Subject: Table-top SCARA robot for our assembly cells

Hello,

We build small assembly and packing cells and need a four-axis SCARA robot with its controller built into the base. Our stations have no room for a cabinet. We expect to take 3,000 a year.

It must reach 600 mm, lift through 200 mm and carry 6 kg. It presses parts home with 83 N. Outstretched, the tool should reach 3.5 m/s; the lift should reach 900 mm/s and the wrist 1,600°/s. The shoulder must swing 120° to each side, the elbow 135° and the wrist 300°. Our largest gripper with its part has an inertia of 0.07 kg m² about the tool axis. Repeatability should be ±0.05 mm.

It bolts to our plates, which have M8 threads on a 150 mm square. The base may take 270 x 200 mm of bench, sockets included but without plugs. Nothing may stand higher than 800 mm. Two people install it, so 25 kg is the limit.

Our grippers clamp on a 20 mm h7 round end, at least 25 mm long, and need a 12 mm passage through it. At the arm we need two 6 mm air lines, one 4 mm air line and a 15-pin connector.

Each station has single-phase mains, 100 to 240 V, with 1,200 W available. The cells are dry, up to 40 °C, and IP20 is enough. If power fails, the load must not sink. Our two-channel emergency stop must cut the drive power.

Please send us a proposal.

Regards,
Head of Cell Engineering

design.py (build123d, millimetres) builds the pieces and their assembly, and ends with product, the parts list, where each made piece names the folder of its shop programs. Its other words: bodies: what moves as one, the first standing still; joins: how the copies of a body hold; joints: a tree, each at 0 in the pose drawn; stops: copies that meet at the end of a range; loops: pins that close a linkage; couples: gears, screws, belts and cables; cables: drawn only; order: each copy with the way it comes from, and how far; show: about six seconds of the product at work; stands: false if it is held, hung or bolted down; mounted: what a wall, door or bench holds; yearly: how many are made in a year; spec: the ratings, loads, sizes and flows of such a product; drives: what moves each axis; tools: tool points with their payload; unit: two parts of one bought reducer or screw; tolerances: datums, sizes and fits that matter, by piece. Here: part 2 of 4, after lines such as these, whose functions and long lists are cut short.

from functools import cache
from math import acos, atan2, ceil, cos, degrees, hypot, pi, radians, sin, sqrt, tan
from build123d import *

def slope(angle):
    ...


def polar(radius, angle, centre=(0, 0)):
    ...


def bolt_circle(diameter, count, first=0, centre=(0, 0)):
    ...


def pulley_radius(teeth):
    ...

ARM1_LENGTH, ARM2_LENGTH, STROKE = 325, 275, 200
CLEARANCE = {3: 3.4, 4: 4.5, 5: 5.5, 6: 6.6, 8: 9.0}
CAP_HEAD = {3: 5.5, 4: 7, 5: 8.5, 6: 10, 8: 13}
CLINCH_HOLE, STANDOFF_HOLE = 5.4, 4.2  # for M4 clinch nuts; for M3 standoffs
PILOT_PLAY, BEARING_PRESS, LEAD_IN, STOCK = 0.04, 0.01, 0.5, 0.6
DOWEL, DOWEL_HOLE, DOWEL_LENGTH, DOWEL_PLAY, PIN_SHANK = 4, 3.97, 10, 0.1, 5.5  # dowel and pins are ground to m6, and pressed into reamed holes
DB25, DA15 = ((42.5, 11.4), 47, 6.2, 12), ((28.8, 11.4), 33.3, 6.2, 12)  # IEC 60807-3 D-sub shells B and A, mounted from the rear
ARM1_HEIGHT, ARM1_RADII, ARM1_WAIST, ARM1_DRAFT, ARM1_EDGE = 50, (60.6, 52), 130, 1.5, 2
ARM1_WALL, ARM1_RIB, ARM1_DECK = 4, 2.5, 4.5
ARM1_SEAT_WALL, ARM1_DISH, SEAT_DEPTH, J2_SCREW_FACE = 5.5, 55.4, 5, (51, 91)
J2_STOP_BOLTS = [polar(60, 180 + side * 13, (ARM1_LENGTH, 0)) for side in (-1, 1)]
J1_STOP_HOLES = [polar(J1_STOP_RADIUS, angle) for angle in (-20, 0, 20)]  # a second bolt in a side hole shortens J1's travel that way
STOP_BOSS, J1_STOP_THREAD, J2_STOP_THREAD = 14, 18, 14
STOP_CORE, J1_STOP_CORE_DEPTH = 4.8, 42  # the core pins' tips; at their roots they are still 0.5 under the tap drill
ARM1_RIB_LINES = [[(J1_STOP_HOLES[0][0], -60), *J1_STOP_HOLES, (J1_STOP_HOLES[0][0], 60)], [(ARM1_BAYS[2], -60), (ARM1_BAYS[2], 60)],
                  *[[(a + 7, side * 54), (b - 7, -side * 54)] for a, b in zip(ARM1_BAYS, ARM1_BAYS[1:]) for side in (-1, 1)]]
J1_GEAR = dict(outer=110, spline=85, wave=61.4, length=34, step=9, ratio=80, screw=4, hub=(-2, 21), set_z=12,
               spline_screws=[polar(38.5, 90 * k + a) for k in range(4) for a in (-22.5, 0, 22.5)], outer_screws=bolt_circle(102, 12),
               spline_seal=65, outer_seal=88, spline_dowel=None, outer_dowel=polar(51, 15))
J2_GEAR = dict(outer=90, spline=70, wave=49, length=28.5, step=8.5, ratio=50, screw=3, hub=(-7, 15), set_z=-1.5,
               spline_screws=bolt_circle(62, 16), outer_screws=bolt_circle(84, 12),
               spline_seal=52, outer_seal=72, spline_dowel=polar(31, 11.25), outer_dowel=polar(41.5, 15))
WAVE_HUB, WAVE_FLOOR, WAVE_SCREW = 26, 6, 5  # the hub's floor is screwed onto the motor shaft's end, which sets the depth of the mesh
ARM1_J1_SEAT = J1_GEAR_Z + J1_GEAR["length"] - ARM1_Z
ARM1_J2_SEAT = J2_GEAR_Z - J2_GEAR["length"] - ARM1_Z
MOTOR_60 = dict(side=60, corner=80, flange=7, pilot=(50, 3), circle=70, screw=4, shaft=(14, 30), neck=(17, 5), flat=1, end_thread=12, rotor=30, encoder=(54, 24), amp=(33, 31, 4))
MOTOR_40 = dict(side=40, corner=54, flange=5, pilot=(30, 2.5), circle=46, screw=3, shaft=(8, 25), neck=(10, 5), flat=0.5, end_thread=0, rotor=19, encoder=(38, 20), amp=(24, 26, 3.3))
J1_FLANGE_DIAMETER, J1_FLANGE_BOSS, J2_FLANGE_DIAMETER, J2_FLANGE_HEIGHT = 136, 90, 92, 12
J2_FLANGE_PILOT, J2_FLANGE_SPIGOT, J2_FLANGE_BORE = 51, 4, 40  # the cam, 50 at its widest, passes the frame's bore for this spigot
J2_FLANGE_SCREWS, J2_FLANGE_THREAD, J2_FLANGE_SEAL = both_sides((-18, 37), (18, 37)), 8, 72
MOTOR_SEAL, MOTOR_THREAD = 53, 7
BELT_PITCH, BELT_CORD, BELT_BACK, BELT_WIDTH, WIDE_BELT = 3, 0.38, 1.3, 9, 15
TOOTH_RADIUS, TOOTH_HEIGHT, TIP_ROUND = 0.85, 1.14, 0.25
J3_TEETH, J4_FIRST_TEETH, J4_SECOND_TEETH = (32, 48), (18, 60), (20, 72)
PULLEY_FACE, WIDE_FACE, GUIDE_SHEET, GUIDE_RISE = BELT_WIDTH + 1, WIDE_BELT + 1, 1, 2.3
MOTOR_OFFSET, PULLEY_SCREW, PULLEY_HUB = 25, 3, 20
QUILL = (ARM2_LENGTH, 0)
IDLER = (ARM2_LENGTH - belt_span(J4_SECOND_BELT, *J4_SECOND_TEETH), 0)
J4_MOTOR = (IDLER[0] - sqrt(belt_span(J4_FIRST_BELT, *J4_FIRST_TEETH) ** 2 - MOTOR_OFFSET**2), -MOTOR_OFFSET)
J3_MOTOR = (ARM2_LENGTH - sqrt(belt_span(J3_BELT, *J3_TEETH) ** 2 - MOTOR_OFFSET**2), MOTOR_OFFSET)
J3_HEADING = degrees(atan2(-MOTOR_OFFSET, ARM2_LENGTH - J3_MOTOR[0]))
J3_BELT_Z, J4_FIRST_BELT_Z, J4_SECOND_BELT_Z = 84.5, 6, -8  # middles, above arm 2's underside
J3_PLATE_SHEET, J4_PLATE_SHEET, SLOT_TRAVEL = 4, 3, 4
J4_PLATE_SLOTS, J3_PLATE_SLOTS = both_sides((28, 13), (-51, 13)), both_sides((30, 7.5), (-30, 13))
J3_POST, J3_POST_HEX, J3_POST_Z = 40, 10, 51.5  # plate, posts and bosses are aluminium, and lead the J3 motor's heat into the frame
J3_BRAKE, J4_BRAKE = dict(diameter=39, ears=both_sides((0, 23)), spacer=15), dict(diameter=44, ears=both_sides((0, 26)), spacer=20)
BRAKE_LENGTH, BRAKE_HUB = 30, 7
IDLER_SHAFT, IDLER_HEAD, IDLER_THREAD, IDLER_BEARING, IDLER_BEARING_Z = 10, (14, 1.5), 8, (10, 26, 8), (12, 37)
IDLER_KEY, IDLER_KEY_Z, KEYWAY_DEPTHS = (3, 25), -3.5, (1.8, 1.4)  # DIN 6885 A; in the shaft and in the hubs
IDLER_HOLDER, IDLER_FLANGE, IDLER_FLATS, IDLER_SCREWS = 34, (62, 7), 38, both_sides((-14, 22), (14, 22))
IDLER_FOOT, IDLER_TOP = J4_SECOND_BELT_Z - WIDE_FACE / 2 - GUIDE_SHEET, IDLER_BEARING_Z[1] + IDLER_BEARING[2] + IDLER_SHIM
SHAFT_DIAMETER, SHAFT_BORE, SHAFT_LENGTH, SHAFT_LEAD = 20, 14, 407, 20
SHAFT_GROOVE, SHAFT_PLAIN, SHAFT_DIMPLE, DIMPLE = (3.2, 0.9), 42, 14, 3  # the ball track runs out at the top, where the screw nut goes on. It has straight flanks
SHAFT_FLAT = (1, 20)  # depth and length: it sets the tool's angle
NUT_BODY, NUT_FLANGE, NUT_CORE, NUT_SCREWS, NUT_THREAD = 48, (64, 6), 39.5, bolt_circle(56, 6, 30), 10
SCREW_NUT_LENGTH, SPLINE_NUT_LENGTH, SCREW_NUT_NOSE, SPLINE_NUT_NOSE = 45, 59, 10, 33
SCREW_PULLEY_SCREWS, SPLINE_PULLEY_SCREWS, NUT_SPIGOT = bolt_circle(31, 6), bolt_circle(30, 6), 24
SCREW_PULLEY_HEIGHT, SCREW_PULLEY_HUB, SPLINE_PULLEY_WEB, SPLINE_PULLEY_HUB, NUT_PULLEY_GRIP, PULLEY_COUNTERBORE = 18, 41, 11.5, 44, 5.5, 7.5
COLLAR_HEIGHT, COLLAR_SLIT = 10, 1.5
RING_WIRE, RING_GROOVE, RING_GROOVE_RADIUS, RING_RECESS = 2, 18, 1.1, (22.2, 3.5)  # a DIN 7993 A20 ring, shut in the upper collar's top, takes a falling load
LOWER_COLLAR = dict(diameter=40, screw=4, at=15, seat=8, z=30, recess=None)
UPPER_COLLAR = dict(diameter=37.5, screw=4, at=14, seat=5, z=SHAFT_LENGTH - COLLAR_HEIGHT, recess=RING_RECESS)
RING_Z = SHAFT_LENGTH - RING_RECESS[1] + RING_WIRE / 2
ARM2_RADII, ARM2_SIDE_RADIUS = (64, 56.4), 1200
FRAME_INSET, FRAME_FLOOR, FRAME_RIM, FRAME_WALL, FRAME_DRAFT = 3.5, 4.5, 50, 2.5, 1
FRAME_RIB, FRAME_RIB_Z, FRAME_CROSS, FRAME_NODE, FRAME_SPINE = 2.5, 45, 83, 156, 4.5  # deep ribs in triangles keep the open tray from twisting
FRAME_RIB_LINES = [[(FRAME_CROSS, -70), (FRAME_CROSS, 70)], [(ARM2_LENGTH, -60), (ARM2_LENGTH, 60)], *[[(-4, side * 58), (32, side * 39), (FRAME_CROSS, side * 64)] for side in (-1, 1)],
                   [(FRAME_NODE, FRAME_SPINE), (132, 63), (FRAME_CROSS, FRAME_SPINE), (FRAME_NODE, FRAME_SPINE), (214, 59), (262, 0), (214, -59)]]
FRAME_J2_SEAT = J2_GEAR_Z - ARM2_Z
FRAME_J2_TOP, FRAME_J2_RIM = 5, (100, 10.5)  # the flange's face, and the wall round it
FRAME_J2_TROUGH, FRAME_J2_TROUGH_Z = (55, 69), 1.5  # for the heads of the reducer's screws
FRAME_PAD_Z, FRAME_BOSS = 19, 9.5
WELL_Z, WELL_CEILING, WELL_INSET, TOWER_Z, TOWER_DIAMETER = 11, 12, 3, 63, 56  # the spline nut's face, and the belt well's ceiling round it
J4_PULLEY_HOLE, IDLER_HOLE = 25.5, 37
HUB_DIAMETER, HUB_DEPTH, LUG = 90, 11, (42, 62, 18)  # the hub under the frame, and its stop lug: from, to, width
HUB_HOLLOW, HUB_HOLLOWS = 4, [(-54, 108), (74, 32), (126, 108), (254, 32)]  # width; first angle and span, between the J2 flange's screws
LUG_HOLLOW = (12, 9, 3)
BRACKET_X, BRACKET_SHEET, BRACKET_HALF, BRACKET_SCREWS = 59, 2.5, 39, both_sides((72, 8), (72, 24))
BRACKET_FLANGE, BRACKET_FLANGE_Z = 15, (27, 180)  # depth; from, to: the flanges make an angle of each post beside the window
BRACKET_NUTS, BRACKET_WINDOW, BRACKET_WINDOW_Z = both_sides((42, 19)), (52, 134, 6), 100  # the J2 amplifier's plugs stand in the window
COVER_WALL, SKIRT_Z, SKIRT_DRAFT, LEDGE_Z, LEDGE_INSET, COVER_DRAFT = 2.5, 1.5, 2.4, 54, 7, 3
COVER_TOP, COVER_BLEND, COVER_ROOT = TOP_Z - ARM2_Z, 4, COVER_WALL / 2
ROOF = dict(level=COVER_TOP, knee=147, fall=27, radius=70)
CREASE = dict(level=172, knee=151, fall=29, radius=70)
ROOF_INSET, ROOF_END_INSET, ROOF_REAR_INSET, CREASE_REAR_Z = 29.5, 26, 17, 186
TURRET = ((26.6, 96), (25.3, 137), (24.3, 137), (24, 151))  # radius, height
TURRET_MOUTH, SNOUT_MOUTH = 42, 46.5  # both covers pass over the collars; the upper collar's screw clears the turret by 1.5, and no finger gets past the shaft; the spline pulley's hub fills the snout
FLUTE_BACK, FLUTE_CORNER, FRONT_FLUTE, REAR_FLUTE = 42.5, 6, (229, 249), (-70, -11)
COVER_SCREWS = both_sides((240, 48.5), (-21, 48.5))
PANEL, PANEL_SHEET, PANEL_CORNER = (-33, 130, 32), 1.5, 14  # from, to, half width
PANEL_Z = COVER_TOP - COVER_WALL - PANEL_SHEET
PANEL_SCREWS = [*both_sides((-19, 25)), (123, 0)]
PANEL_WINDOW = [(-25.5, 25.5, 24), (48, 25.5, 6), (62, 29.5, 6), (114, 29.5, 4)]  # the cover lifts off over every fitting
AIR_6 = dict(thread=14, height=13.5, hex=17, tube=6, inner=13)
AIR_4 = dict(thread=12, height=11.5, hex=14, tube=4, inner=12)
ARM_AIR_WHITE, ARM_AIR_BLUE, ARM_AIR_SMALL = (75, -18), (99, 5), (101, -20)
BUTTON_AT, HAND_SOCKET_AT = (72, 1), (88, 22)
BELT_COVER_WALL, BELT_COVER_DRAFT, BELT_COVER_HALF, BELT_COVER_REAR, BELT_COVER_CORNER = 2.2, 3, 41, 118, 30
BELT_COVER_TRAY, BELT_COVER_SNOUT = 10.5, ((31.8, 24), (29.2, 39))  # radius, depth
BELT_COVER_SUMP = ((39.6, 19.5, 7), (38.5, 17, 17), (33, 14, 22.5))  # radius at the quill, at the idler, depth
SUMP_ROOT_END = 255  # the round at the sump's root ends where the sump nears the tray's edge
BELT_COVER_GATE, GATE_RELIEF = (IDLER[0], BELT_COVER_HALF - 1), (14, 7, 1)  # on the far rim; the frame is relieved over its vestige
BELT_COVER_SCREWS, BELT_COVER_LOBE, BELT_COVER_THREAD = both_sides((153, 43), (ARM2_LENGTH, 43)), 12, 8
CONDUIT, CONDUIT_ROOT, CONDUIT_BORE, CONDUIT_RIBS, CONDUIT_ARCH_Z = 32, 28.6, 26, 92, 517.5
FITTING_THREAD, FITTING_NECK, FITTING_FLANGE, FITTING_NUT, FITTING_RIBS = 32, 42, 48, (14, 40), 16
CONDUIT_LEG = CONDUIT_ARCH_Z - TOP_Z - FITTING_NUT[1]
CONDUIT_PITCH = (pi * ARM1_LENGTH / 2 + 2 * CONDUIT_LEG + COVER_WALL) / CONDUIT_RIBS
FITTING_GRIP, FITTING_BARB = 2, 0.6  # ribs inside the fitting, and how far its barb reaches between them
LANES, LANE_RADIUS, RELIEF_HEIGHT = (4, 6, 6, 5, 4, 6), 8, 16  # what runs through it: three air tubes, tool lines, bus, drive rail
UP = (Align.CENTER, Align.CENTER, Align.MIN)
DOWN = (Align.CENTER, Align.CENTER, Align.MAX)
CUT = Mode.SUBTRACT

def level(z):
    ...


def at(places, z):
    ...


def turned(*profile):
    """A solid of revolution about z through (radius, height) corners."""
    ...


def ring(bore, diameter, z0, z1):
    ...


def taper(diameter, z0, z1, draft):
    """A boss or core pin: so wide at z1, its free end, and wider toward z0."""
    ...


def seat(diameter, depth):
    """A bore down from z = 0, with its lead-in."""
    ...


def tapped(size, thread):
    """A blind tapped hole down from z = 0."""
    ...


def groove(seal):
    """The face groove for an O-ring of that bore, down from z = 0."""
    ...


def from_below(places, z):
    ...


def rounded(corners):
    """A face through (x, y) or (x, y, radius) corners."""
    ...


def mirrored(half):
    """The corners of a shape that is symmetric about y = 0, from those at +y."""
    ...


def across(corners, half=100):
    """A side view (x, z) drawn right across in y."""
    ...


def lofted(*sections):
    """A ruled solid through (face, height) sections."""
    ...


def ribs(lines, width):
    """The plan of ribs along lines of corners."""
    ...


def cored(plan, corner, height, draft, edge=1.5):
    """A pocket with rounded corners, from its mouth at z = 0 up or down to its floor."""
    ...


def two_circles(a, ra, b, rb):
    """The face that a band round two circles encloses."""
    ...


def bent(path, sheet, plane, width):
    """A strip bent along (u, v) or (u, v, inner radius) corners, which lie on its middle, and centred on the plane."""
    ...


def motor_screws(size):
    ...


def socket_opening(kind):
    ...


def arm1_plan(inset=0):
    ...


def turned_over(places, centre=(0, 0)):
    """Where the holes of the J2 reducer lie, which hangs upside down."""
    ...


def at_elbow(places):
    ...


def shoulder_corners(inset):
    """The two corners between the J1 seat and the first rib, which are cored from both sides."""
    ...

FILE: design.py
@cache
def arm1_outside():
    with BuildPart() as outside:
        extrude(arm1_plan(), amount=ARM1_HEIGHT, dir=(0, 0, 1), taper=ARM1_DRAFT)
        fillet(outside.edges().group_by(Axis.Z)[-1], ARM1_EDGE)
        dish = ARM1_J1_SEAT + ARM1_SEAT_WALL + STOCK
        add(taper(2 * (ARM1_DISH - STOCK), ARM1_HEIGHT, dish, 3), mode=CUT)
        for plan in shoulder_corners(ARM1_WALL + 1.5):
            extrude(Face(plan.outer_wire().offset_2d(-8).offset_2d(8)).moved(Pos(0, 0, ARM1_HEIGHT)), amount=ARM1_HEIGHT - dish, dir=(0, 0, -1), taper=3, mode=CUT)
        with Locations((ARM1_LENGTH, 0)):
            add(taper(J2_GEAR["outer"] - 2 * STOCK - 0.2, ARM1_HEIGHT, ARM1_J2_SEAT + STOCK, 1), mode=CUT)
        with at(J2_STOP_BOLTS, 0):
            add(taper(STOP_CORE, ARM1_HEIGHT, ARM1_HEIGHT - J2_STOP_THREAD - 3, 2.5), mode=CUT)
    return outside.part


@cache
def arm1_room():
    """The pockets between the ribs, the room for the J1 reducer, and that under the J2 reducer's seat."""
    ceiling, gear = ARM1_HEIGHT - ARM1_DECK, J1_GEAR["outer"] / 2
    mouth = ARM1_RADII[0] - ARM1_WALL
    with BuildSketch() as pockets:
        add(arm1_plan(ARM1_WALL))
        Rectangle(2 * (mouth + ARM1_RIB), 4 * mouth, mode=CUT)
        add(ribs(ARM1_RIB_LINES, ARM1_RIB), mode=CUT)
        with Locations(*J1_STOP_HOLES):
            Circle(STOP_BOSS / 2, mode=CUT)
    *bays, elbow = pockets.faces().sort_by(Axis.X)
    with BuildSketch() as elbow_corners:
        add(elbow)
        with Locations((ARM1_LENGTH, 0)):
            Circle(J2_GEAR["outer"] / 2 + ARM1_WALL / 2, mode=CUT)
            Rectangle(ARM1_RADII[1], 2 * ARM1_RADII[1], align=(Align.MIN, Align.CENTER), mode=CUT)
        with Locations(*J2_STOP_BOLTS):
            Rectangle(3 * STOP_BOSS, ARM1_WALL, mode=CUT)
    with BuildPart() as room:
        step, face = ARM1_J1_SEAT - SEAT_DEPTH, ARM1_J1_SEAT - STOCK
        for plans, top in ((bays, ceiling), (shoulder_corners(ARM1_WALL), face), ([elbow], ARM1_J2_SEAT - ARM1_SEAT_WALL - STOCK)):
            for plan in plans:
                add(cored(plan, 2.8, top, ARM1_DRAFT))
        for plan in elbow_corners.faces():
            add(cored(plan, 2.1, ceiling, ARM1_DRAFT, edge=0.8))
        with at(J2_STOP_BOLTS, 0):
            add(taper(STOP_BOSS, ARM1_HEIGHT, ARM1_HEIGHT - J2_STOP_THREAD - 7, 2), mode=CUT)
        add(turned((0, 0), (mouth, 0), (mouth - step * slope(ARM1_DRAFT), step - 1), (gear - STOCK, step + STOCK), (gear - STOCK - 0.3, face),
                   (gear - 14, face), (gear - 16, face + 3), (0, face + 3)))
        with at(J1_STOP_HOLES, 0):
            add(taper(STOP_CORE, 0, J1_STOP_CORE_DEPTH, 1))
    return room.part


@cache
def arm1_casting():
    with BuildPart() as casting:
        add(arm1_outside())
        add(arm1_room(), mode=CUT)
    return casting.part


def make_arm1():
    j1_top, j2_under = ARM1_J1_SEAT + ARM1_SEAT_WALL, ARM1_J2_SEAT - ARM1_SEAT_WALL
    with BuildPart() as arm:
        add(arm1_casting())
        Cylinder(J1_GEAR["outer"] / 2, ARM1_J1_SEAT, align=UP, mode=CUT)
        add(ring(0, 2 * ARM1_DISH, j1_top, ARM1_HEIGHT), mode=CUT)
        with at(J1_GEAR["outer_screws"], j1_top):
            Cylinder(CLEARANCE[4] / 2, ARM1_SEAT_WALL, align=DOWN, mode=CUT)
        with at([J1_GEAR["outer_dowel"]], j1_top):
            Cylinder(DOWEL_HOLE / 2, ARM1_SEAT_WALL, align=DOWN, mode=CUT)
        with Locations((ARM1_LENGTH, 0, ARM1_HEIGHT)):
            add(seat(J2_GEAR["outer"], ARM1_HEIGHT - ARM1_J2_SEAT), mode=CUT)
        with Locations((ARM1_LENGTH, 0)):
            add(ring(*J2_SCREW_FACE, j2_under - 2, j2_under), mode=CUT)
        with at(at_elbow(J2_GEAR["outer_screws"]), j2_under):
            Cylinder(CLEARANCE[3] / 2, ARM1_SEAT_WALL, align=UP, mode=CUT)
        with at(at_elbow([J2_GEAR["outer_dowel"]]), j2_under):
            Cylinder(DOWEL_HOLE / 2, ARM1_SEAT_WALL, align=UP, mode=CUT)
        with at(J2_STOP_BOLTS, ARM1_HEIGHT):
            add(tapped(8, J2_STOP_THREAD), mode=CUT)
        with from_below(J1_STOP_HOLES, 0):
            add(tapped(8, J1_STOP_THREAD), mode=CUT)
    return arm.part


# ======== Arm 2


def arm2_arcs():
    """The outline of arm 2 as four arcs: centre, radius, first and last angle."""
    rear, nose = ARM2_RADII
    a, b = ARM2_SIDE_RADIUS - rear, ARM2_SIDE_RADIUS - nose
    x = (a * a - b * b + ARM2_LENGTH**2) / (2 * ARM2_LENGTH)
    y = sqrt(a * a - x * x)
    back, front = degrees(atan2(y, -x)), degrees(atan2(y, ARM2_LENGTH - x))
    return [(QUILL, nose, -front, front), ((x, -y), ARM2_SIDE_RADIUS, front, back), ((0, 0), rear, back, 360 - back), ((x, y), ARM2_SIDE_RADIUS, -back, -front)]


def arm2_plan(inset=0):
    return Face(Wire([Edge.make_three_point_arc(*[polar(r - inset, a, centre) for a in (a0, (a0 + a1) / 2, a1)]) for centre, r, a0, a1 in arm2_arcs()]))


def height_at(x, level, knee, fall, radius):
    """A side view that runs level, then falls from a rounded knee."""
    start = knee - radius * slope(fall / 2)
    if x < start + radius * sin(radians(fall)):
        return level - radius + sqrt(radius**2 - max(x - start, 0) ** 2)
    return level - (x - knee) * slope(fall)


def cover_inset(z):
    return LEDGE_INSET + (z - LEDGE_Z) * slope(COVER_DRAFT)


def cover_dome(wall=0):
    """The cover above its ledge: drafted flanks up to the crease, a bevel all round, and the roof. With wall: the room inside."""
    rows = [[], [], [], []]
    foot = LEDGE_Z - 4
    for centre, radius, a0, a1 in arm2_arcs():
        points = [[], [], [], []]
        for k in range(25):
            angle = a0 + (a1 - a0) * k / 24
            spot = lambda inset: polar(radius - inset, angle, centre)
            aft = min(max(-spot(0)[0] - 10, 0) / 38, 1)
            aft = aft * aft * (3 - 2 * aft)
            amid = sin(pi * k / 24) ** 2 * (radius == ARM2_SIDE_RADIUS)
            top_inset = ROOF_END_INSET + amid * (ROOF_INSET - ROOF_END_INSET) + aft * (ROOF_REAR_INSET - ROOF_END_INSET)
            top = height_at(spot(top_inset)[0], **ROOF)
            crease = height_at(spot(cover_inset(120))[0], **CREASE) + aft * (CREASE_REAR_Z - CREASE["level"])
            lean = atan2(top_inset - cover_inset(crease), top - crease)
            crease_in = crease - wall * tan(lean / 2)
            over = top_inset + wall / cos(lean) + 5 * tan(lean)
            for row, (inset, z) in zip(points, ((cover_inset(foot) + wall, foot), (cover_inset(crease_in) + wall, crease_in), (over, top + 5), (over + 1, COVER_TOP + 20))):
                row.append(Vector(*spot(inset), z))
        for row, line in zip(rows, points):
            row.append(Edge.make_spline(line, parameters=list(range(25))))
    knee, drop = ROOF["knee"] - wall * slope(ROOF["fall"] / 2), 200 * slope(ROOF["fall"])
    roof = across([(-80, 0), (knee + 200, 0), (knee + 200, COVER_TOP - wall - drop), (knee, COVER_TOP - wall, ROOF["radius"] - wall), (-80, COVER_TOP - wall)])
    dome = (Solid.make_loft([Wire(row) for row in rows], ruled=True) & roof).solid()
    bevel = [edge for face in dome.faces().filter_by(GeomType.BSPLINE) if face.bounding_box().min.Z > foot + 1 for edge in face.edges()]
    return dome.fillet(COVER_BLEND - wall, [edge for edge in bevel if bevel.count(edge) == 1])


def flute_plans(grow):
    back, corner = FLUTE_BACK - grow, FLUTE_CORNER + grow
    return [rounded([(x0 - grow - 4, side * 80), (x0 - grow, side * back, corner), (x1 + grow, side * back, corner), (x1 + grow + 4, side * 80)])
            for x0, x1 in (FRONT_FLUTE, REAR_FLUTE) for side in (-1, 1)]


def fluted_dome(wall=0):
    """With the four upright recesses that let a driver down to the cover's screws. Inside, their corners are rounded."""
    dome, under = cover_dome(wall), 6
    plans = zip(flute_plans(wall - under * slope(1)), flute_plans(wall + (COVER_TOP - LEDGE_Z) * slope(1)))
    flutes = [lofted((foot, LEDGE_Z - wall - under), (top, COVER_TOP + 5)) for foot, top in plans]
    with BuildPart() as body:
        add(dome)
        add(flutes, mode=CUT)
        if wall:
            fillet([edge for edge in new_edges(dome, *flutes, combined=body.part) if edge.bounding_box().max.Z > LEDGE_Z], COVER_ROOT)
    return body.part


def skirt(wall=0):
    """With its ledge, and the round at the root of the dome, which runs into the dome's flanks and flutes."""
    foot, top, sunk, corner = SKIRT_Z - bool(wall), LEDGE_Z - wall, wall + 0.05, 1.5 if wall else 0.5
    with BuildSketch(level(top)) as dome_foot:
        add(arm2_plan(cover_inset(top) + sunk))
        add(flute_plans(sunk), mode=CUT)
        offset(amount=-corner)
        offset(amount=corner)
    with BuildPart() as body:
        extrude(arm2_plan(wall + (foot - SKIRT_Z) * slope(SKIRT_DRAFT)).moved(Pos(0, 0, foot)), amount=top - foot, dir=(0, 0, 1), taper=SKIRT_DRAFT)
        fillet(body.edges().group_by(Axis.Z)[-1], 0.8 if wall else 2)
        stub = extrude(dome_foot.sketch, amount=COVER_ROOT + wall + 1, dir=(0, 0, 1), taper=COVER_DRAFT, mode=Mode.PRIVATE)
        add(stub.solid().transform_geometry(Matrix()))  # free-form faces, as the dome's are
        fillet(next(f for f in body.faces() if f.inner_wires()).inner_wires()[0].edges(), COVER_ROOT + wall)
    return body.part


def turret_blend(wall=0):
    """The round between the turret and the sloping roof."""
    foot, top, rise = TURRET[0][0] + 1.6, TURRET[-1][0] - wall, COVER_BLEND + wall
    with BuildPart() as level_round:
        with BuildSketch(Plane.XZ):
            with BuildLine():
                RadiusArc((foot, -0.1), (top, rise), rise + 2)
                Polyline((top, rise), (0, rise), (0, -1), (foot, -1), (foot, -0.1))
            make_face()
        revolve(axis=Axis.Z)
    shear = Matrix([[1, 0, 0, ARM2_LENGTH], [0, 1, 0, 0], [-slope(ROOF["fall"]), 0, 1, height_at(ARM2_LENGTH, **ROOF) - wall / cos(radians(ROOF["fall"]))]])
    return level_round.solid().transform_geometry(shear)


@cache
def arm_cover_outside():
    with BuildPart() as outside:
        add(fluted_dome())
        add(skirt())
        with Locations(QUILL):
            add(turned((0, TURRET[0][1]), *TURRET, (0, TURRET[-1][1])))
        add(turret_blend())
        under = COVER_TOP - COVER_WALL - 0.5
        extrude(rounded(mirrored(PANEL_WINDOW)).moved(Pos(0, 0, COVER_TOP)), amount=COVER_TOP - under, dir=(0, 0, -1), taper=3, mode=CUT)
        with at(PANEL_SCREWS, 0):
            add(taper(CLEARANCE[4], COVER_TOP, under, 1), mode=CUT)
        with at(COVER_SCREWS, 0):
            add(taper(CLEARANCE[4], LEDGE_Z, LEDGE_Z - COVER_WALL - 0.5, 1), mode=CUT)
    return outside.part


@cache
def arm_cover_room():
    w = COVER_WALL
    with BuildPart() as room:
        add(fluted_dome(w))
        add(skirt(w))
        (r0, z0), (r1, z1), (r2, _), (_, z3) = TURRET
        with Locations(QUILL):
            add(turned((0, z0), (r0 - w, z0), (r1 - w, z1 - w), (r2 - w + 0.2, z1), (TURRET_MOUTH / 2, z3 + 1), (0, z3 + 1)))
        add(turret_blend(w))
    return room.part


def make_arm_cover():
    with BuildPart() as cover:
        add(arm_cover_outside())
        add(arm_cover_room(), mode=CUT)
    return cover.part


def belt_cover_plan(inset=0):
    half, rear, corner = BELT_COVER_HALF - inset, BELT_COVER_REAR + inset, BELT_COVER_CORNER - inset
    with BuildSketch() as plan:
        with BuildLine():
            FilletPolyline((ARM2_LENGTH, half), (rear, half), (rear, -half), (ARM2_LENGTH, -half), radius=corner)
            ThreePointArc(*[polar(half, a, QUILL) for a in (-90, 0, 90)])
        make_face()
    return plan.sketch.face()


def belt_cover_body(wall=0):
    """The tray under the first J4 belt, the sump under the second, and the snout round the spline pulley. With wall: the room inside."""
    top, depth = bool(wall), BELT_COVER_TRAY - wall
    (r0, d0), (r1, d1) = BELT_COVER_SNOUT
    with BuildPart() as body:
        extrude(belt_cover_plan(wall - top * slope(BELT_COVER_DRAFT)).moved(Pos(0, 0, top)), amount=top + depth, dir=(0, 0, -1), taper=BELT_COVER_DRAFT)
        fillet(body.edges().group_by(Axis.Z)[0], 0.4 if wall else 1)
        sump = lofted(*[(two_circles(IDLER, small - wall, QUILL, large - wall), -deep + lift * wall) for (large, small, deep), lift in zip(BELT_COVER_SUMP, (0.5, 0.3, 1))])
        add(sump.fillet(wall, [edge for rim in sump.edges().group_by(Axis.Z)[:3:2] for edge in rim]) if wall else sump)
        if not wall:
            rear = split(bisect_by=Plane.YZ.offset(SUMP_ROOT_END), keep=Keep.BOTTOM, mode=Mode.PRIVATE).solid()
            root = [edge for edge in rear.edges().filter_by_position(Axis.Z, -depth - 0.01, 0.01 - depth) if sump.is_inside(edge @ 0.5, 0.01)]
            add(rear.fillet(BELT_COVER_WALL / 2, root))
        with Locations(QUILL):
            if wall:
                snout = taper(2 * (r1 - wall - 0.3), -BELT_COVER_TRAY, wall - d1, 1)
                add(snout.fillet(wall / 2, snout.edges().group_by(Axis.Z)[0]))
                add(taper(SNOUT_MOUTH, wall - d1 + 1, -d1 - 1, 1))
            else:
                add(taper(2 * r0, -BELT_COVER_TRAY, -d0, 1))
                add(taper(2 * r1 - 0.4, -BELT_COVER_TRAY, -d1, 1))
        with at(BELT_COVER_SCREWS, 0):
            if wall:
                add(taper(BELT_COVER_LOBE - 0.6, -BELT_COVER_TRAY - 8, 1, 1), mode=CUT)
            else:
                add(taper(BELT_COVER_LOBE - 0.6, 0, 0.5 - BELT_COVER_TRAY, 2))
    return body.part


@cache
def belt_cover_outside():
    with BuildPart() as outside:
        add(belt_cover_body())
        (_, _, d0), (large, _, _), (_, _, d1) = BELT_COVER_SUMP
        rib = lambda half, reach: rounded(mirrored([(ARM2_LENGTH + 30, half), (ARM2_LENGTH + reach, half)]))
        add(lofted((rib(1, large + 1.2), -d0 - 2), (rib(0.7, large - 1.5), 1 - d1)))
        with at(BELT_COVER_SCREWS, 0):
            add(taper(7, -d1, -BELT_COVER_WALL, 1), mode=CUT)
            add(taper(CLEARANCE[3], -BELT_COVER_WALL, 0, 1), mode=CUT)
    return outside.part


def make_belt_cover():
    with BuildPart() as cover:
        add(belt_cover_outside())
        add(belt_cover_body(BELT_COVER_WALL), mode=CUT)
    return cover.part


def on_j3_plate(places):
    return [polar(hypot(x, y), J3_HEADING + degrees(atan2(y, x)), J3_MOTOR) for x, y in places]


def around(centre, places):
    return [(centre[0] + x, centre[1] + y) for x, y in places]

def frame_pads():
    """The tapped M4 bosses on top of the frame: places, height, depth of thread."""
    return [(around(J4_MOTOR, J4_PLATE_SLOTS) + BRACKET_SCREWS, FRAME_PAD_Z, 10), (around(IDLER, IDLER_SCREWS), FRAME_PAD_Z, 10),
            (on_j3_plate(J3_PLATE_SLOTS), J3_POST_Z, 10), (COVER_SCREWS, LEDGE_Z - COVER_WALL, 10)]


@cache
def frame_underside():
    """What the lower die half forms: the belt well, the relief for the belt cover's gate, the J2 recess, the openings, and hollows in the hub and under the cover's rear bosses."""
    with BuildPart() as room:
        extrude(belt_cover_plan(WELL_INSET), amount=WELL_CEILING, dir=(0, 0, 1), taper=3)
        fillet(room.edges().group_by(Axis.Z)[-1], 1.5)
        with at(BELT_COVER_SCREWS, 0):
            add(taper(FRAME_BOSS + 1, WELL_CEILING + 1, 0, 3), mode=CUT)
        with BuildSketch(), Locations(BELT_COVER_GATE):
            RectangleRounded(*GATE_RELIEF[:2], 2)
        extrude(amount=GATE_RELIEF[2], taper=20)
        with Locations(QUILL):
            add(ring(0, NUT_FLANGE[0] + 2, WELL_Z - STOCK, WELL_CEILING + 1), mode=CUT)
            add(taper(NUT_BODY - 2 * STOCK - 1.4, 0, (WELL_Z + TOWER_Z) / 2, 1))
        add(taper(J2_GEAR["spline"] - 2 * STOCK - 0.6, -HUB_DEPTH, FRAME_J2_SEAT - STOCK, 4))
        add(taper(J2_FLANGE_PILOT - 2 * STOCK - 1.4, -HUB_DEPTH, FRAME_J2_TOP + STOCK, 3))
        with at(COVER_SCREWS[2:], 0):
            add(taper(3.5, 0, 14, 3))
        with at(J2_FLANGE_SCREWS, 0):
            add(taper(CLEARANCE[4], -HUB_DEPTH, FRAME_J2_TOP - J2_FLANGE_THREAD, 3))
        with BuildSketch(level(-HUB_DEPTH)):
            for first, span in HUB_HOLLOWS:
                SlotArc(Edge.make_three_point_arc(*[polar((J2_GEAR["spline"] + HUB_DIAMETER) / 4, first + k * span / 2) for k in range(3)]), HUB_HOLLOW)
            with Locations((sum(LUG[:2]) / 2 - 1, 0)):
                RectangleRounded(*LUG_HOLLOW)
        extrude(amount=HUB_DEPTH - 2, dir=(0, 0, 1), taper=4)
        for place, diameter in ((J4_MOTOR, J4_PULLEY_HOLE), (IDLER, IDLER_HOLE)):
            with Locations(place):
                add(taper(diameter, 0, FRAME_PAD_Z + 2, 2.5))
    return room.part


def frame_hub():
    """It takes the J2 reducer's circular spline, and its lug meets the stop bolts on arm 1."""
    x0, x1, width = LUG
    with BuildPart() as hub:
        add(taper(HUB_DIAMETER, 0, -HUB_DEPTH, 2))
        add(Solid.extrude_taper(rounded(mirrored([(x0, width / 2), (x1, width / 2, 2)])), (0, 0, -HUB_DEPTH), 2))
    return hub.part


def frame_pockets(inset):
    """The plans of the pockets between the ribs. A short rib ties in each of the cover's front bosses."""
    with BuildSketch() as pockets:
        add(arm2_plan(inset))
        add(ribs(FRAME_RIB_LINES + [[(x, 0.56 * y), (x, 2 * y)] for x, y in COVER_SCREWS[:2]], FRAME_RIB), mode=CUT)
    return pockets.faces()


@cache
def frame_casting():
    with BuildPart() as casting:
        extrude(arm2_plan(FRAME_INSET), amount=FRAME_RIM, dir=(0, 0, 1), taper=SKIRT_DRAFT)
        lip = FRAME_INSET + FRAME_RIM * slope(SKIRT_DRAFT) + FRAME_WALL
        extrude(arm2_plan(lip).moved(Pos(0, 0, FRAME_RIM)), amount=FRAME_RIM - FRAME_RIB_Z, dir=(0, 0, -1), taper=FRAME_DRAFT, mode=CUT)
        for plan in frame_pockets(lip + (FRAME_RIM - FRAME_RIB_Z) * slope(FRAME_DRAFT)):
            with Locations((0, 0, FRAME_RIB_Z)):
                add(cored(plan, 2.6, FRAME_FLOOR - FRAME_RIB_Z, FRAME_DRAFT), mode=CUT)
        hump = Solid.extrude_taper(belt_cover_plan(WELL_INSET - FRAME_FLOOR).moved(Pos(0, 0, 1)), (0, 0, WELL_CEILING + FRAME_FLOOR - 1), 3)
        dish = Pos(*QUILL) * taper(NUT_FLANGE[0] + 6, WELL_CEILING + FRAME_FLOOR, WELL_Z + FRAME_FLOOR, 60)  # keeps the wall even over the spline nut's face
        add(hump.fillet(3, hump.edges().group_by(Axis.Z)[-1]) - dish)
        rim, rim_z = FRAME_J2_RIM
        add(taper(rim, 1, rim_z, 3))
        add(taper(J2_FLANGE_DIAMETER + 2, rim_z, FRAME_J2_TOP + STOCK, 3), mode=CUT)
        with Locations(QUILL):
            add(taper(TOWER_DIAMETER, WELL_Z, TOWER_Z + STOCK, 1))
        with at(around(QUILL, NUT_SCREWS), 0):
            add(taper(FRAME_BOSS - 1, WELL_Z, TOWER_Z + STOCK, 1))
        for places, top, _ in frame_pads():
            with at(places, 0):
                add(taper(FRAME_BOSS - (top > FRAME_RIM), 1, top + STOCK, FRAME_DRAFT))
        with at(BELT_COVER_SCREWS, 0):
            add(taper(FRAME_BOSS, 1, WELL_Z + 2, 3))
        add(frame_hub())
        inner, outer, floor = FRAME_J2_TROUGH[0] / 2 + STOCK, FRAME_J2_TROUGH[1] / 2 - STOCK, FRAME_J2_TROUGH_Z + STOCK
        add(turned((inner, rim_z), (inner + 0.5, floor), (outer - 0.5, floor), (outer, rim_z)), mode=CUT)
        with Locations(QUILL):
            add(taper(NUT_BODY - 2 * STOCK - 1.4, TOWER_Z + 2, (WELL_Z + TOWER_Z) / 2, 1), mode=CUT)
        add(frame_underside(), mode=CUT)
    return casting.part


def make_arm2_frame():
    web = FRAME_J2_TOP - FRAME_J2_SEAT
    with BuildPart() as frame:
        add(frame_casting())
        with from_below([(0, 0)], -HUB_DEPTH):
            add(seat(J2_GEAR["spline"], HUB_DEPTH + FRAME_J2_SEAT), mode=CUT)
        add(ring(0, J2_FLANGE_DIAMETER + 2, FRAME_J2_TOP, FRAME_J2_TOP + STOCK), mode=CUT)
        with Locations((0, 0, FRAME_J2_TOP)):
            add(seat(J2_FLANGE_PILOT, web), mode=CUT)
        add(ring(*FRAME_J2_TROUGH, FRAME_J2_TROUGH_Z, FRAME_J2_TOP), mode=CUT)
        with at(J2_GEAR["spline_screws"], FRAME_J2_TOP):
            Cylinder(CLEARANCE[3] / 2, web, align=DOWN, mode=CUT)
        with at(turned_over([J2_GEAR["spline_dowel"]]), FRAME_J2_TOP):
            Cylinder(DOWEL_HOLE / 2, web, align=DOWN, mode=CUT)
        with at(J2_FLANGE_SCREWS, FRAME_J2_TOP):
            Cylinder(4 / 2, J2_FLANGE_THREAD, align=DOWN, mode=CUT)
        with Locations((*QUILL, TOWER_Z)):
            Cylinder(40, 1, align=UP, mode=CUT)
            add(seat(NUT_BODY, TOWER_Z), mode=CUT)
        with from_below([QUILL], WELL_Z):
            Cylinder(NUT_FLANGE[0] / 2 + 1, 1, align=UP, mode=CUT)
            add(seat(NUT_BODY, 1), mode=CUT)
        with at(around(QUILL, NUT_SCREWS), TOWER_Z):
            add(tapped(4, NUT_THREAD), mode=CUT)
        with from_below(around(QUILL, NUT_SCREWS), WELL_Z):
            add(tapped(4, NUT_THREAD), mode=CUT)
        with from_below(BELT_COVER_SCREWS, 0):
            add(tapped(3, BELT_COVER_THREAD), mode=CUT)
        for places, top, thread in frame_pads():
            with at(places, top):
                Cylinder(FRAME_BOSS / 2 + 0.2, STOCK, align=UP, mode=CUT)
                add(tapped(4, thread), mode=CUT)
    return frame.part


def j2_flange_profile():
    bore, recess, pilot, outer, c = J2_FLANGE_BORE / 2, MOTOR_60["pilot"][0] / 2, (J2_FLANGE_PILOT - PILOT_PLAY) / 2, J2_FLANGE_DIAMETER / 2, LEAD_IN
    foot, top, floor = -J2_FLANGE_SPIGOT, J2_FLANGE_HEIGHT, J2_FLANGE_HEIGHT - MOTOR_60["pilot"][1] - 1
    return [(bore, foot), (pilot - c, foot), (pilot, foot + c), (pilot, 0), (outer - c, 0), (outer, c), (outer, top - c), (outer - c, top), (recess + c, top), (recess, top - c), (recess, floor), (bore, floor)]


def make_j2_flange():
    with BuildPart() as flange:
        add(turned(*j2_flange_profile()))
        with Locations((0, 0, J2_FLANGE_HEIGHT)):
            add(groove(MOTOR_SEAL), mode=CUT)
        with from_below([(0, 0)], 0):
            add(groove(J2_FLANGE_SEAL), mode=CUT)
        with at(J2_FLANGE_SCREWS, 0):
            Cylinder(CLEARANCE[4] / 2, J2_FLANGE_HEIGHT, align=UP, mode=CUT)
        with at(motor_screws(MOTOR_60), J2_FLANGE_HEIGHT):
            add(tapped(4, MOTOR_THREAD), mode=CUT)
    return flange.part


def motor_plate(outline, sheet, slots, tapped_holes=()):
    with BuildPart() as plate:
        with BuildSketch():
            add(rounded(mirrored(outline)))
            Circle(MOTOR_40["pilot"][0] / 2 + 0.1, mode=CUT)
            with Locations(*slots):
                SlotCenterToCenter(SLOT_TRAVEL, CLEARANCE[4], mode=CUT)
            with Locations(*motor_screws(MOTOR_40), *tapped_holes):
                Circle(3 / 2, mode=CUT)
        extrude(amount=sheet)
    return plate.part


def make_j3_motor_plate():
    return motor_plate([(-38, 19, 3), (-19, 22, 8), (-5, 27.5, 5), (8, 27.5, 5), (22, 22, 5), (38, 14, 3)], J3_PLATE_SHEET, J3_PLATE_SLOTS, J3_BRAKE["ears"])


def make_j4_motor_plate():
    return motor_plate([(-59, 21, 4), (20, 21, 20), (35, 19, 7)], J4_PLATE_SHEET, J4_PLATE_SLOTS)


def make_panel_bracket():
    t, top, (z0, z1) = BRACKET_SHEET, PANEL_Z, BRACKET_FLANGE_Z
    x, side = BRACKET_X - t / 2, BRACKET_HALF - t / 2
    with BuildPart() as bracket:
        add(bent([(BRACKET_NUTS[0][0] - 8, top - t / 2), (x, top - t / 2, t), (x, FRAME_PAD_Z + t / 2, t), (80, FRAME_PAD_Z + t / 2)], t, Plane.XZ, 2 * BRACKET_HALF - 5 * t))
        fillet(bracket.edges().filter_by(Axis.Z).group_by(Axis.X)[0], 8)
        add(bent(mirrored([(BRACKET_X - BRACKET_FLANGE, side), (x, side, t)]), t, level((z0 + z1) / 2), z1 - z0))
        with at(BRACKET_NUTS, top):
            Cylinder(CLINCH_HOLE / 2, t, align=DOWN, mode=CUT)
        with at(BRACKET_SCREWS, FRAME_PAD_Z):
            Cylinder(CLEARANCE[4] / 2, t, align=UP, mode=CUT)
        with BuildSketch(Plane.YZ.offset(BRACKET_X)):
            with Locations((0, BRACKET_WINDOW_Z)):
                RectangleRounded(*BRACKET_WINDOW)
        extrude(amount=-t, mode=CUT)
    return bracket.part


def make_user_panel():
    with BuildPart() as panel:
        with BuildSketch():
            add(rounded(mirrored([(PANEL[0], PANEL[2], PANEL_CORNER), (*PANEL[1:], PANEL_CORNER / 2)])))
            Circle(FITTING_THREAD / 2 + 0.25, mode=CUT)
            with Locations(*PANEL_SCREWS):
                Circle(CLINCH_HOLE / 2, mode=CUT)
            with Locations(*BRACKET_NUTS):
                Circle(CLEARANCE[4] / 2, mode=CUT)
            for kind, place in ((AIR_6, ARM_AIR_WHITE), (AIR_6, ARM_AIR_BLUE), (AIR_4, ARM_AIR_SMALL)):
                with Locations(place):
                    Circle(kind["thread"] / 2 + 0.2, mode=CUT)
            with Locations(BUTTON_AT):
                Circle(7.2 / 2, mode=CUT)
            with Locations(HAND_SOCKET_AT):
                add(socket_opening(DA15), mode=CUT)
        extrude(amount=PANEL_SHEET)
    return panel.part


# ======== Pulleys


def groove_arcs(teeth):
    """One pitch of a 3GT pulley, as arcs through three points: tip round, groove, tip round and land. The groove lies on +x."""
    tip, pitch = pulley_radius(teeth), 360 / teeth
    middle, shoulder, apart = tip - TOOTH_HEIGHT + TOOTH_RADIUS, tip - TIP_ROUND, TOOTH_RADIUS + TIP_ROUND
    edge = degrees(acos((middle**2 + shoulder**2 - apart**2) / (2 * middle * shoulder)))
    centre = polar(shoulder, edge)
    inward = degrees(atan2(centre[1], centre[0] - middle)) - 180
    tip_round = [polar(TIP_ROUND, angle, centre) for angle in (inward, (inward + edge) / 2, edge)]
    before = [(x, -y) for x, y in tip_round[::-1]]
    return [before, [before[2], (tip - TOOTH_HEIGHT, 0), tip_round[0]], tip_round, [polar(tip, angle) for angle in (edge, pitch / 2, pitch - edge)]]


def pulley_bar(teeth, z0, z1):
    """A length of toothed pulley stock."""
    with BuildPart() as bar:
        with BuildSketch(level(z0)):
            with BuildLine():
                add([Edge.make_three_point_arc(*arc).rotate(Axis.Z, k * 360 / teeth) for k in range(teeth) for arc in groove_arcs(teeth)])
            make_face()
        extrude(amount=z1 - z0)
    return bar.part


def radial(z, angle, radius=0):
    """A place so far out from the z axis; its own z points outward."""
    return Rot(0, 0, angle) * Location((radius, 0, z), (0, 90, 0))


def motor_pulley(teeth, hub, set_z):
    """A catalogue pulley with two flanges and two set screws. The belt's middle is z = 0."""
    half, rim = PULLEY_FACE / 2, pulley_radius(teeth) + GUIDE_RISE
    with BuildPart() as pulley:
        add(pulley_bar(teeth, -half, half))
        with Locations((0, 0, half), (0, 0, -half - GUIDE_SHEET)):
            Cylinder(rim, GUIDE_SHEET, align=UP)
        if hub:
            add(ring(0, PULLEY_HUB, half + GUIDE_SHEET, half + GUIDE_SHEET + hub))
        Hole(MOTOR_40["shaft"][0] / 2)
        with Locations(radial(set_z, 0), radial(set_z, 90)):
            Cylinder(PULLEY_SCREW / 2, rim, align=UP, mode=CUT)
    return pulley.part


def keyed_pulley(teeth, face, flange):
    """A catalogue pulley with a keyway, and with two flanges or none. The pinion's upper flange parts the two J4 belts. The belt's middle is z = 0."""
    with BuildPart() as pulley:
        add(pulley_bar(teeth, -face / 2, face / 2))
        if flange:
            with Locations((0, 0, face / 2), (0, 0, -face / 2 - GUIDE_SHEET)):
                Cylinder(pulley_radius(teeth) + GUIDE_RISE, GUIDE_SHEET, align=UP)
        with BuildSketch():
            Circle(IDLER_SHAFT / 2)
            Rectangle(IDLER_SHAFT / 2 + KEYWAY_DEPTHS[1], IDLER_KEY[0], align=(Align.MIN, Align.CENTER))
        extrude(amount=face, both=True, mode=CUT)
        ends = pulley.faces().sort_by(Axis.Z)
        chamfer([edge for end in (ends[0], ends[-1]) for edge in end.inner_wires()[0].edges()], LEAD_IN)
    return pulley.part


def idler_shaft_profile():
    """The end screw clamps pinion, pulley, both shims and inner rings and the hub of the J4 brake against its head."""
    (head, high), r, tip = IDLER_HEAD, IDLER_SHAFT / 2, MOTOR_40["shaft"][0] / 2
    foot, step, top = IDLER_FOOT - high, IDLER_TOP - 0.5, IDLER_TOP + BRAKE_HUB - 0.5
    return [(0, foot), (head / 2, foot), (head / 2, IDLER_FOOT), (r, IDLER_FOOT),
            (r, step - 0.3), (r - 0.3, step), (tip, step), (tip, top - 0.3), (tip - 0.3, top), (0, top)]


def key_seat():
    """The floor of the idler shaft's keyway; z points outward."""
    return radial(IDLER_KEY_Z, 0, IDLER_SHAFT / 2 - KEYWAY_DEPTHS[0])


def make_idler_key():
    width, length = IDLER_KEY
    with BuildPart() as key:
        with BuildSketch():
            SlotOverall(length, width)
        extrude(amount=width)
    return key.part


def make_idler_shaft():
    profile = idler_shaft_profile()
    with BuildPart() as shaft:
        add(turned(*profile))
        with Locations((0, 0, profile[-1][1])):
            add(tapped(4, IDLER_THREAD), mode=CUT)
        with Locations(key_seat()):
            add(make_idler_key(), mode=CUT)
        with Locations((MOTOR_40["shaft"][0] / 2 - MOTOR_40["flat"] + IDLER_SHAFT / 2, 0, profile[-4][1])):
            Box(IDLER_SHAFT, IDLER_SHAFT, BRAKE_HUB, align=UP, mode=CUT)
    return shaft.part


def idler_holder_profile():
    _, outer, width = IDLER_BEARING
    (z0, z1), r, body, (flange, thick), c = IDLER_BEARING_Z, (outer - BEARING_PRESS) / 2, IDLER_HOLDER / 2, IDLER_FLANGE, LEAD_IN
    top, pad = z1 + width, FRAME_PAD_Z
    return [(r - 1.5, z0 + width), (r, z0 + width), (r, z0 + c), (r + c, z0), (body - c, z0), (body, z0 + c), (body, pad), (flange / 2, pad), (flange / 2, pad + thick),
            (body, pad + thick), (body, top - c), (body - c, top), (r + c, top), (r, top - c), (r, z1), (r - 1.5, z1)]


def make_idler_holder():
    flange, thick = IDLER_FLANGE
    with BuildPart() as holder:
        add(turned(*idler_holder_profile()))
        with BuildSketch(level(FRAME_PAD_Z)):
            with GridLocations(IDLER_FLATS + flange, 0, 2, 1):
                Rectangle(flange, flange)
            with Locations(*IDLER_SCREWS):
                SlotCenterToCenter(SLOT_TRAVEL / 2, CLEARANCE[4])
            with Locations(*J4_BRAKE["ears"]):
                Circle(3 / 2)
        extrude(amount=thick, mode=CUT)
    return holder.part


def screw_pulley_profile():
    """What the lathe leaves of the pulley stock; it passes over the teeth."""
    r, bore, hub, spigot = pulley_radius(J3_TEETH[1]) + 0.3, SHAFT_DIAMETER / 2 + 0.5, SCREW_PULLEY_HUB / 2, (NUT_SPIGOT - PILOT_PLAY) / 2
    face, top = PULLEY_FACE + 1, SCREW_PULLEY_HEIGHT
    return [(bore, -2), (spigot - 0.3, -2), (spigot, -1.7), (spigot, 0), (r, 0), (r, face), (hub, face), (hub, top), (bore + 0.3, top), (bore, top - 0.3)]


def make_screw_pulley():
    profile = screw_pulley_profile()
    with BuildPart() as pulley:
        add(pulley_bar(J3_TEETH[1], profile[0][1], SCREW_PULLEY_HEIGHT))
        add(turned(*profile), mode=Mode.INTERSECT)
        with at(SCREW_PULLEY_SCREWS, SCREW_PULLEY_HEIGHT):
            CounterBoreHole(CLEARANCE[4] / 2, PULLEY_COUNTERBORE / 2, SCREW_PULLEY_HEIGHT - NUT_PULLEY_GRIP, depth=SCREW_PULLEY_HEIGHT)
    return pulley.part


def spline_pulley_profile():
    """A cup, turned from pulley stock: its floor is screwed to the nut's nose, and its toothed rim stands round it."""
    r, bore, hub, cup, c = pulley_radius(J4_SECOND_TEETH[1]) + 0.3, SHAFT_DIAMETER / 2 + 0.3, SPLINE_PULLEY_HUB / 2, (NUT_CORE + PILOT_PLAY) / 2, LEAD_IN
    z0 = J4_SECOND_BELT_Z - WIDE_FACE / 2 - (WELL_Z - NUT_FLANGE[1] - SPLINE_NUT_NOSE)
    z1 = z0 + WIDE_FACE
    return [(bore, -SPLINE_PULLEY_WEB), (hub - c, -SPLINE_PULLEY_WEB), (hub, c - SPLINE_PULLEY_WEB), (hub, z0), (r, z0), (r, z1), (cup + c, z1), (cup, z1 - c), (cup, 0), (bore, 0)]


def make_spline_pulley():
    profile = spline_pulley_profile()
    with BuildPart() as pulley:
        add(pulley_bar(J4_SECOND_TEETH[1], -SPLINE_PULLEY_WEB, profile[5][1]))
        add(turned(*profile), mode=Mode.INTERSECT)
        with from_below(SPLINE_PULLEY_SCREWS, -SPLINE_PULLEY_WEB):
            CounterBoreHole(CLEARANCE[4] / 2, PULLEY_COUNTERBORE / 2, SPLINE_PULLEY_WEB - NUT_PULLEY_GRIP, depth=SPLINE_PULLEY_WEB)
    return pulley.part


def belt(a, b, teeth, width=BELT_WIDTH):
    """A toothed belt round the pulleys at a and b. Its teeth fill the pulleys' grooves, but are drawn on the free runs only"""
    ra, rb = (pulley_radius(count) for count in teeth)
    proud = TOOTH_HEIGHT - TOOTH_RADIUS
    with BuildPart() as band:
        with BuildSketch():
            add(two_circles(a, ra + BELT_BACK, b, rb + BELT_BACK))
            add(two_circles(a, ra + 0.02, b, rb + 0.02), mode=CUT)
            for run in two_circles(a, ra - proud, b, rb - proud).edges().filter_by(GeomType.LINE):
                with Locations(*[run @ (k * BELT_PITCH / run.length) for k in range(3, int(run.length / BELT_PITCH) - 2)]):
                    Circle(TOOTH_RADIUS)
        extrude(amount=width / 2, both=True)
    return band.part


def make_j3_belt():
    return belt(J3_MOTOR, QUILL, J3_TEETH)


def make_j4_first_belt():
    return belt(J4_MOTOR, IDLER, J4_FIRST_TEETH)


def make_j4_second_belt():
    return belt(IDLER, QUILL, J4_SECOND_TEETH, WIDE_BELT)


# ======== Ball screw spline, collars and conduit


def spline_grooves():
    return [polar(SHAFT_DIAMETER / 2 + 0.6, middle + side * 14) for middle in (-90, 30, 150) for side in (-1, 1)]


def make_quill_shaft():
    r, (ball, depth) = SHAFT_DIAMETER / 2, SHAFT_GROOVE
    with BuildPart() as shaft:
        add(turned((SHAFT_BORE / 2, 0), (r - LEAD_IN, 0), (r, LEAD_IN), (r, SHAFT_LENGTH - LEAD_IN), (r - LEAD_IN, SHAFT_LENGTH), (SHAFT_BORE / 2, SHAFT_LENGTH)))
        with BuildPart(mode=Mode.PRIVATE) as one_turn:
            with BuildLine() as path:
                Helix(SHAFT_LEAD, SHAFT_LEAD, r)
            with BuildSketch(Plane.XZ):
                Polygon((r - depth, -ball / 8), (r + 0.3, -ball / 2), (r + 0.3, ball / 2), (r - depth, ball / 8), align=None)
            sweep(path=path.line, is_frenet=True)
        for k in range(ceil((SHAFT_LENGTH + ball - SHAFT_PLAIN) / SHAFT_LEAD)):
            with Locations(Location((0, 0, SHAFT_PLAIN + k * SHAFT_LEAD), (0, 0, 130))):
                add(one_turn.part, mode=CUT)
        with at(spline_grooves(), 0):
            Cylinder(1.2, SHAFT_LENGTH, align=UP, mode=CUT)
        with Locations(Location((r, 0, SHAFT_DIMPLE), (0, 90, 0))):
            add(turned((0, -DIMPLE / 2), (DIMPLE / 2 + 1, 1), (0, 1)), mode=CUT)
        with Locations((0, 2 * r - SHAFT_FLAT[0], 0)):
            Box(2 * r, 2 * r, SHAFT_FLAT[1], align=UP, mode=CUT)
        with Locations((0, 0, RING_Z)):
            Torus(RING_GROOVE / 2 + RING_GROOVE_RADIUS, RING_GROOVE_RADIUS, mode=CUT)
    return shaft.part


def make_stop_ring():
    with BuildPart() as wire:
        Torus((RING_GROOVE + RING_WIRE) / 2, RING_WIRE / 2)
        with Locations((SHAFT_DIAMETER / 2, 0)):
            Box(2 * RING_WIRE, 3, 2 * RING_WIRE, mode=CUT)
    return wire.part


def collar_profile(diameter, recess):
    r, c, bore, top = diameter / 2, LEAD_IN, SHAFT_DIAMETER / 2, COLLAR_HEIGHT
    mouth = [(recess[0] / 2 + c, top), (recess[0] / 2, top - c), (recess[0] / 2, top - recess[1]), (bore, top - recess[1])] if recess else [(bore + c, top), (bore, top - c)]
    return [(bore, c), (bore + c, 0), (r - c, 0), (r, c), (r, top - c), (r - c, top), *mouth]


def collar(diameter, screw, at, seat, z, recess):
    r = diameter / 2
    with BuildPart() as clamp:
        add(turned(*collar_profile(diameter, recess)))
        with Locations((r, 0, 0)):
            Box(diameter, COLLAR_SLIT, COLLAR_HEIGHT, align=UP, mode=CUT)
        with Locations(Location((at, 0, COLLAR_HEIGHT / 2), (-90, 0, 0))):
            Cylinder(screw / 2, r, align=DOWN, mode=CUT)
            Cylinder(CLEARANCE[screw] / 2, r, align=UP, mode=CUT)
        with BuildSketch(Plane.XZ.offset(-seat)):
            with Locations((at + r / 2, COLLAR_HEIGHT / 2)):
                SlotCenterToCenter(r, CAP_HEAD[screw] + 0.5)
        extrude(amount=-r, mode=CUT)
    return clamp.part


def make_lower_collar():
    return collar(**LOWER_COLLAR)


def make_upper_collar():
    return collar(**UPPER_COLLAR)


def make_conduit():
    """Corrugated tube: a half circle from the J1 axis to the J2 axis, with a straight end in each fitting."""
    radius, leg, length, plug = ARM1_LENGTH / 2, CONDUIT_LEG, CONDUIT_RIBS * CONDUIT_PITCH, FITTING_GRIP * CONDUIT_PITCH

    def section(run, diameter):
        turn = min(max(run - leg, 0) / radius, pi)
        z = leg + radius * sin(turn) + min(run - leg, 0) - max(run - leg - pi * radius, 0)
        return Wire.make_circle(diameter / 2, Plane((radius - radius * cos(turn), 0, z), x_dir=(0, 1, 0), z_dir=(sin(turn), 0, cos(turn))))

    ribs = range(-FITTING_GRIP, CONDUIT_RIBS + FITTING_GRIP)
    steps = [(k + part) * CONDUIT_PITCH for k in ribs for part in (0.08, 0.22, 0.78, 0.92)]
    sizes = [CONDUIT_ROOT, CONDUIT, CONDUIT, CONDUIT_ROOT] * len(ribs)
    with BuildPart() as tube:
        add(Solid.make_loft([section(-plug, CONDUIT_ROOT), *map(section, steps, sizes), section(length + plug, CONDUIT_ROOT)], ruled=True))
        with BuildLine() as path:
            Line((0, 0, -plug), (0, 0, leg))
            ThreePointArc((0, 0, leg), (radius, 0, leg + radius), (2 * radius, 0, leg))
            Line((2 * radius, 0, leg), (2 * radius, 0, -plug - COVER_WALL))
        with BuildSketch(level(-plug)):
            Circle(CONDUIT_BORE / 2)
        sweep(path=path.line, mode=CUT)
    return tube.part


def make_conduit_socket():
    """The fixed part of a swivel fitting, M32 x 1.5."""
    bore, z = CONDUIT_BORE / 2, FITTING_NUT[0]
    return turned((bore, -11), (FITTING_THREAD / 2, -11), (FITTING_THREAD / 2, 0), (FITTING_FLANGE / 2, 0), (FITTING_FLANGE / 2, 4), (FITTING_NECK / 2, 6),
                  (FITTING_NECK / 2, z), (17, z), (17, z + 5), (19, z + 5), (19, z + 9), (bore, z + 9))


def make_strain_relief():
    """The slit rubber insert of a fitting. The bore squeezes it on each cable and tube."""
    with BuildPart() as insert:
        with BuildSketch():
            Circle(CONDUIT_BORE / 2 + 0.2)
            for lane, d in enumerate(LANES):
                with Locations(polar(LANE_RADIUS, 60 * lane)):
                    Circle(d / 2, mode=CUT)
        extrude(amount=RELIEF_HEIGHT / 2, both=True)
    return insert.part


def make_conduit_nut():
    """The ribbed part, which grips the tube and turns on the socket."""
    (z0, z1), r, play = FITTING_NUT, FITTING_FLANGE / 2, 0.1
    bore, tip, valley, floor = CONDUIT / 2 + 0.03, CONDUIT / 2 - FITTING_BARB, z1 - CONDUIT_PITCH, z1 - FITTING_GRIP * CONDUIT_PITCH
    with BuildPart() as nut:
        add(turned((17 + play, z0 + play), (r, z0 + play), (r, z1 - 5), (r - 4.5, z1), (bore, z1), (bore, valley + 1), (tip, valley - 0.3), (tip, valley - 0.9), (bore, valley - 1.2),
                   (bore, floor), (CONDUIT_BORE / 2, floor),
                   (CONDUIT_BORE / 2, z0 + 9 + play), (19 + play, z0 + 9 + play), (19 + play, z0 + 5 - play), (17 + play, z0 + 5 - play)))
        with PolarLocations(r + 1.2, FITTING_RIBS):
            Cylinder(3, z1, align=UP, mode=CUT)
    return nut.part


# ======== Bought units

RUN = 0.05


def motor_case(length, side, corner, flange, pilot, circle, screw, shaft, neck, rotor, **_):
    """Frame and stator. The flange's face is z = 0, the shaft points to +z, and the amplifier lies on +x."""
    with BuildPart() as case:
        with BuildSketch():
            Rectangle(side, side)
            Circle(corner / 2, mode=Mode.INTERSECT)
        extrude(amount=-length)
        with at(bolt_circle(circle, 4, 45), 0):
            Cylinder(CLEARANCE[screw] / 2, flange, align=DOWN, mode=CUT)
        with at(bolt_circle(circle + 6, 4, 45), -flange):
            Box(CAP_HEAD[screw] + 5.5, CAP_HEAD[screw] + 5.5, length, align=DOWN, mode=CUT)
        add(turned((0, 0), (pilot[0] / 2 - 0.01, 0), (pilot[0] / 2 - 0.01, pilot[1] - 0.3), (pilot[0] / 2 - 0.3, pilot[1]), (0, pilot[1])))
        add(ring(0, shaft[0] + RUN, -length, 0), mode=CUT)
        add(ring(0, neck[0] + RUN, -12, pilot[1]), mode=CUT)
        add(ring(0, rotor + 1, 10 - length, -12), mode=CUT)
    return case.part


def motor_rotor(length, shaft, neck, flat, end_thread, rotor, encoder, **_):
    """Shaft, magnets and the encoder's code disc."""
    r, out = shaft[0] / 2, shaft[1]
    with BuildPart() as turning:
        add(turned((0, -length - 8), (encoder[0] / 2 - 6, -length - 8), (encoder[0] / 2 - 6, -length - 7), (r, -length - 7), (r, 10 + RUN - length), (rotor / 2, 10 + RUN - length),
                   (rotor / 2, -12 - RUN), (neck[0] / 2, -12 - RUN), (neck[0] / 2, neck[1]), (r, neck[1]), (r, out - LEAD_IN), (r - LEAD_IN, out), (0, out)))
        with Locations((2 * r - flat, 0, out)):
            Box(2 * r, 2 * r, 20, align=DOWN, mode=CUT)
        if end_thread:
            with Locations((0, 0, out)):
                add(tapped(WAVE_SCREW, end_thread), mode=CUT)
    return turning.part


def motor_encoder(encoder, **_):
    r, high = encoder[0] / 2, encoder[1]
    return turned((0, -high), (r - 2, -high), (r, 2 - high), (r, 0), (r - 3, 0), (r - 3, -11), (0, -11))


def circular_spline(spline, wave, length, step, screw, spline_screws, spline_dowel, spline_seal, **_):
    """The rigid gear, with the inner ring of the crossed roller bearing. Its outer face is z = 0."""
    r, race = spline / 2, (step + length - 5) / 2
    with BuildPart() as gear:
        add(turned((wave / 2 + 0.9, 0), (r - 0.3, 0), (r - 0.01, 0.3), (r - 0.01, race - 3), (r - 3, race), (r - 0.01, race + 3), (r - 0.01, length - 5), (wave / 2 + 0.9, length - 5)))
        with from_below([(0, 0)], 0):
            add(groove(spline_seal), mode=CUT)
        with at(spline_screws, 0):
            Cylinder(screw / 2, 3 * screw, align=UP, mode=CUT)
        if spline_dowel:
            with at([spline_dowel], 0):
                Cylinder(DOWEL / 2 + 0.01, 5, align=UP, mode=CUT)
    return gear.part


def flexspline(outer, spline, wave, length, step, screw, outer_screws, outer_dowel, outer_seal, **_):
    """The thin hat, with the bearing's outer ring and rollers."""
    r, cup, race, brim = spline / 2 + RUN, wave / 2 + RUN, (step + length - 5) / 2, length - 4.5
    with BuildPart() as hat:
        add(turned((cup, 1), (cup + 0.7, 1), (cup + 0.7, brim), (r, brim), (r, race + 3), (r - 3, race), (r, race - 3), (r, step), (outer / 2 - 0.01, step),
                   (outer / 2 - 0.01, length - 0.3), (outer / 2 - 0.3, length), (r - 2, length), (r - 2, brim + 0.8), (cup, brim + 0.8)))
        with Locations((0, 0, length)):
            add(groove(outer_seal), mode=CUT)
        with at(outer_screws, length):
            Cylinder(screw / 2, 3 * screw, align=DOWN, mode=CUT)
        with at([outer_dowel], length):
            Cylinder(DOWEL / 2 + 0.01, 5, align=DOWN, mode=CUT)
    return hat.part


def wave_end(hub):
    """The outside of the hub's floor; z points outward."""
    mouth, end = hub
    return Location((0, 0, end), (180 * (end < mouth), 0, 0))
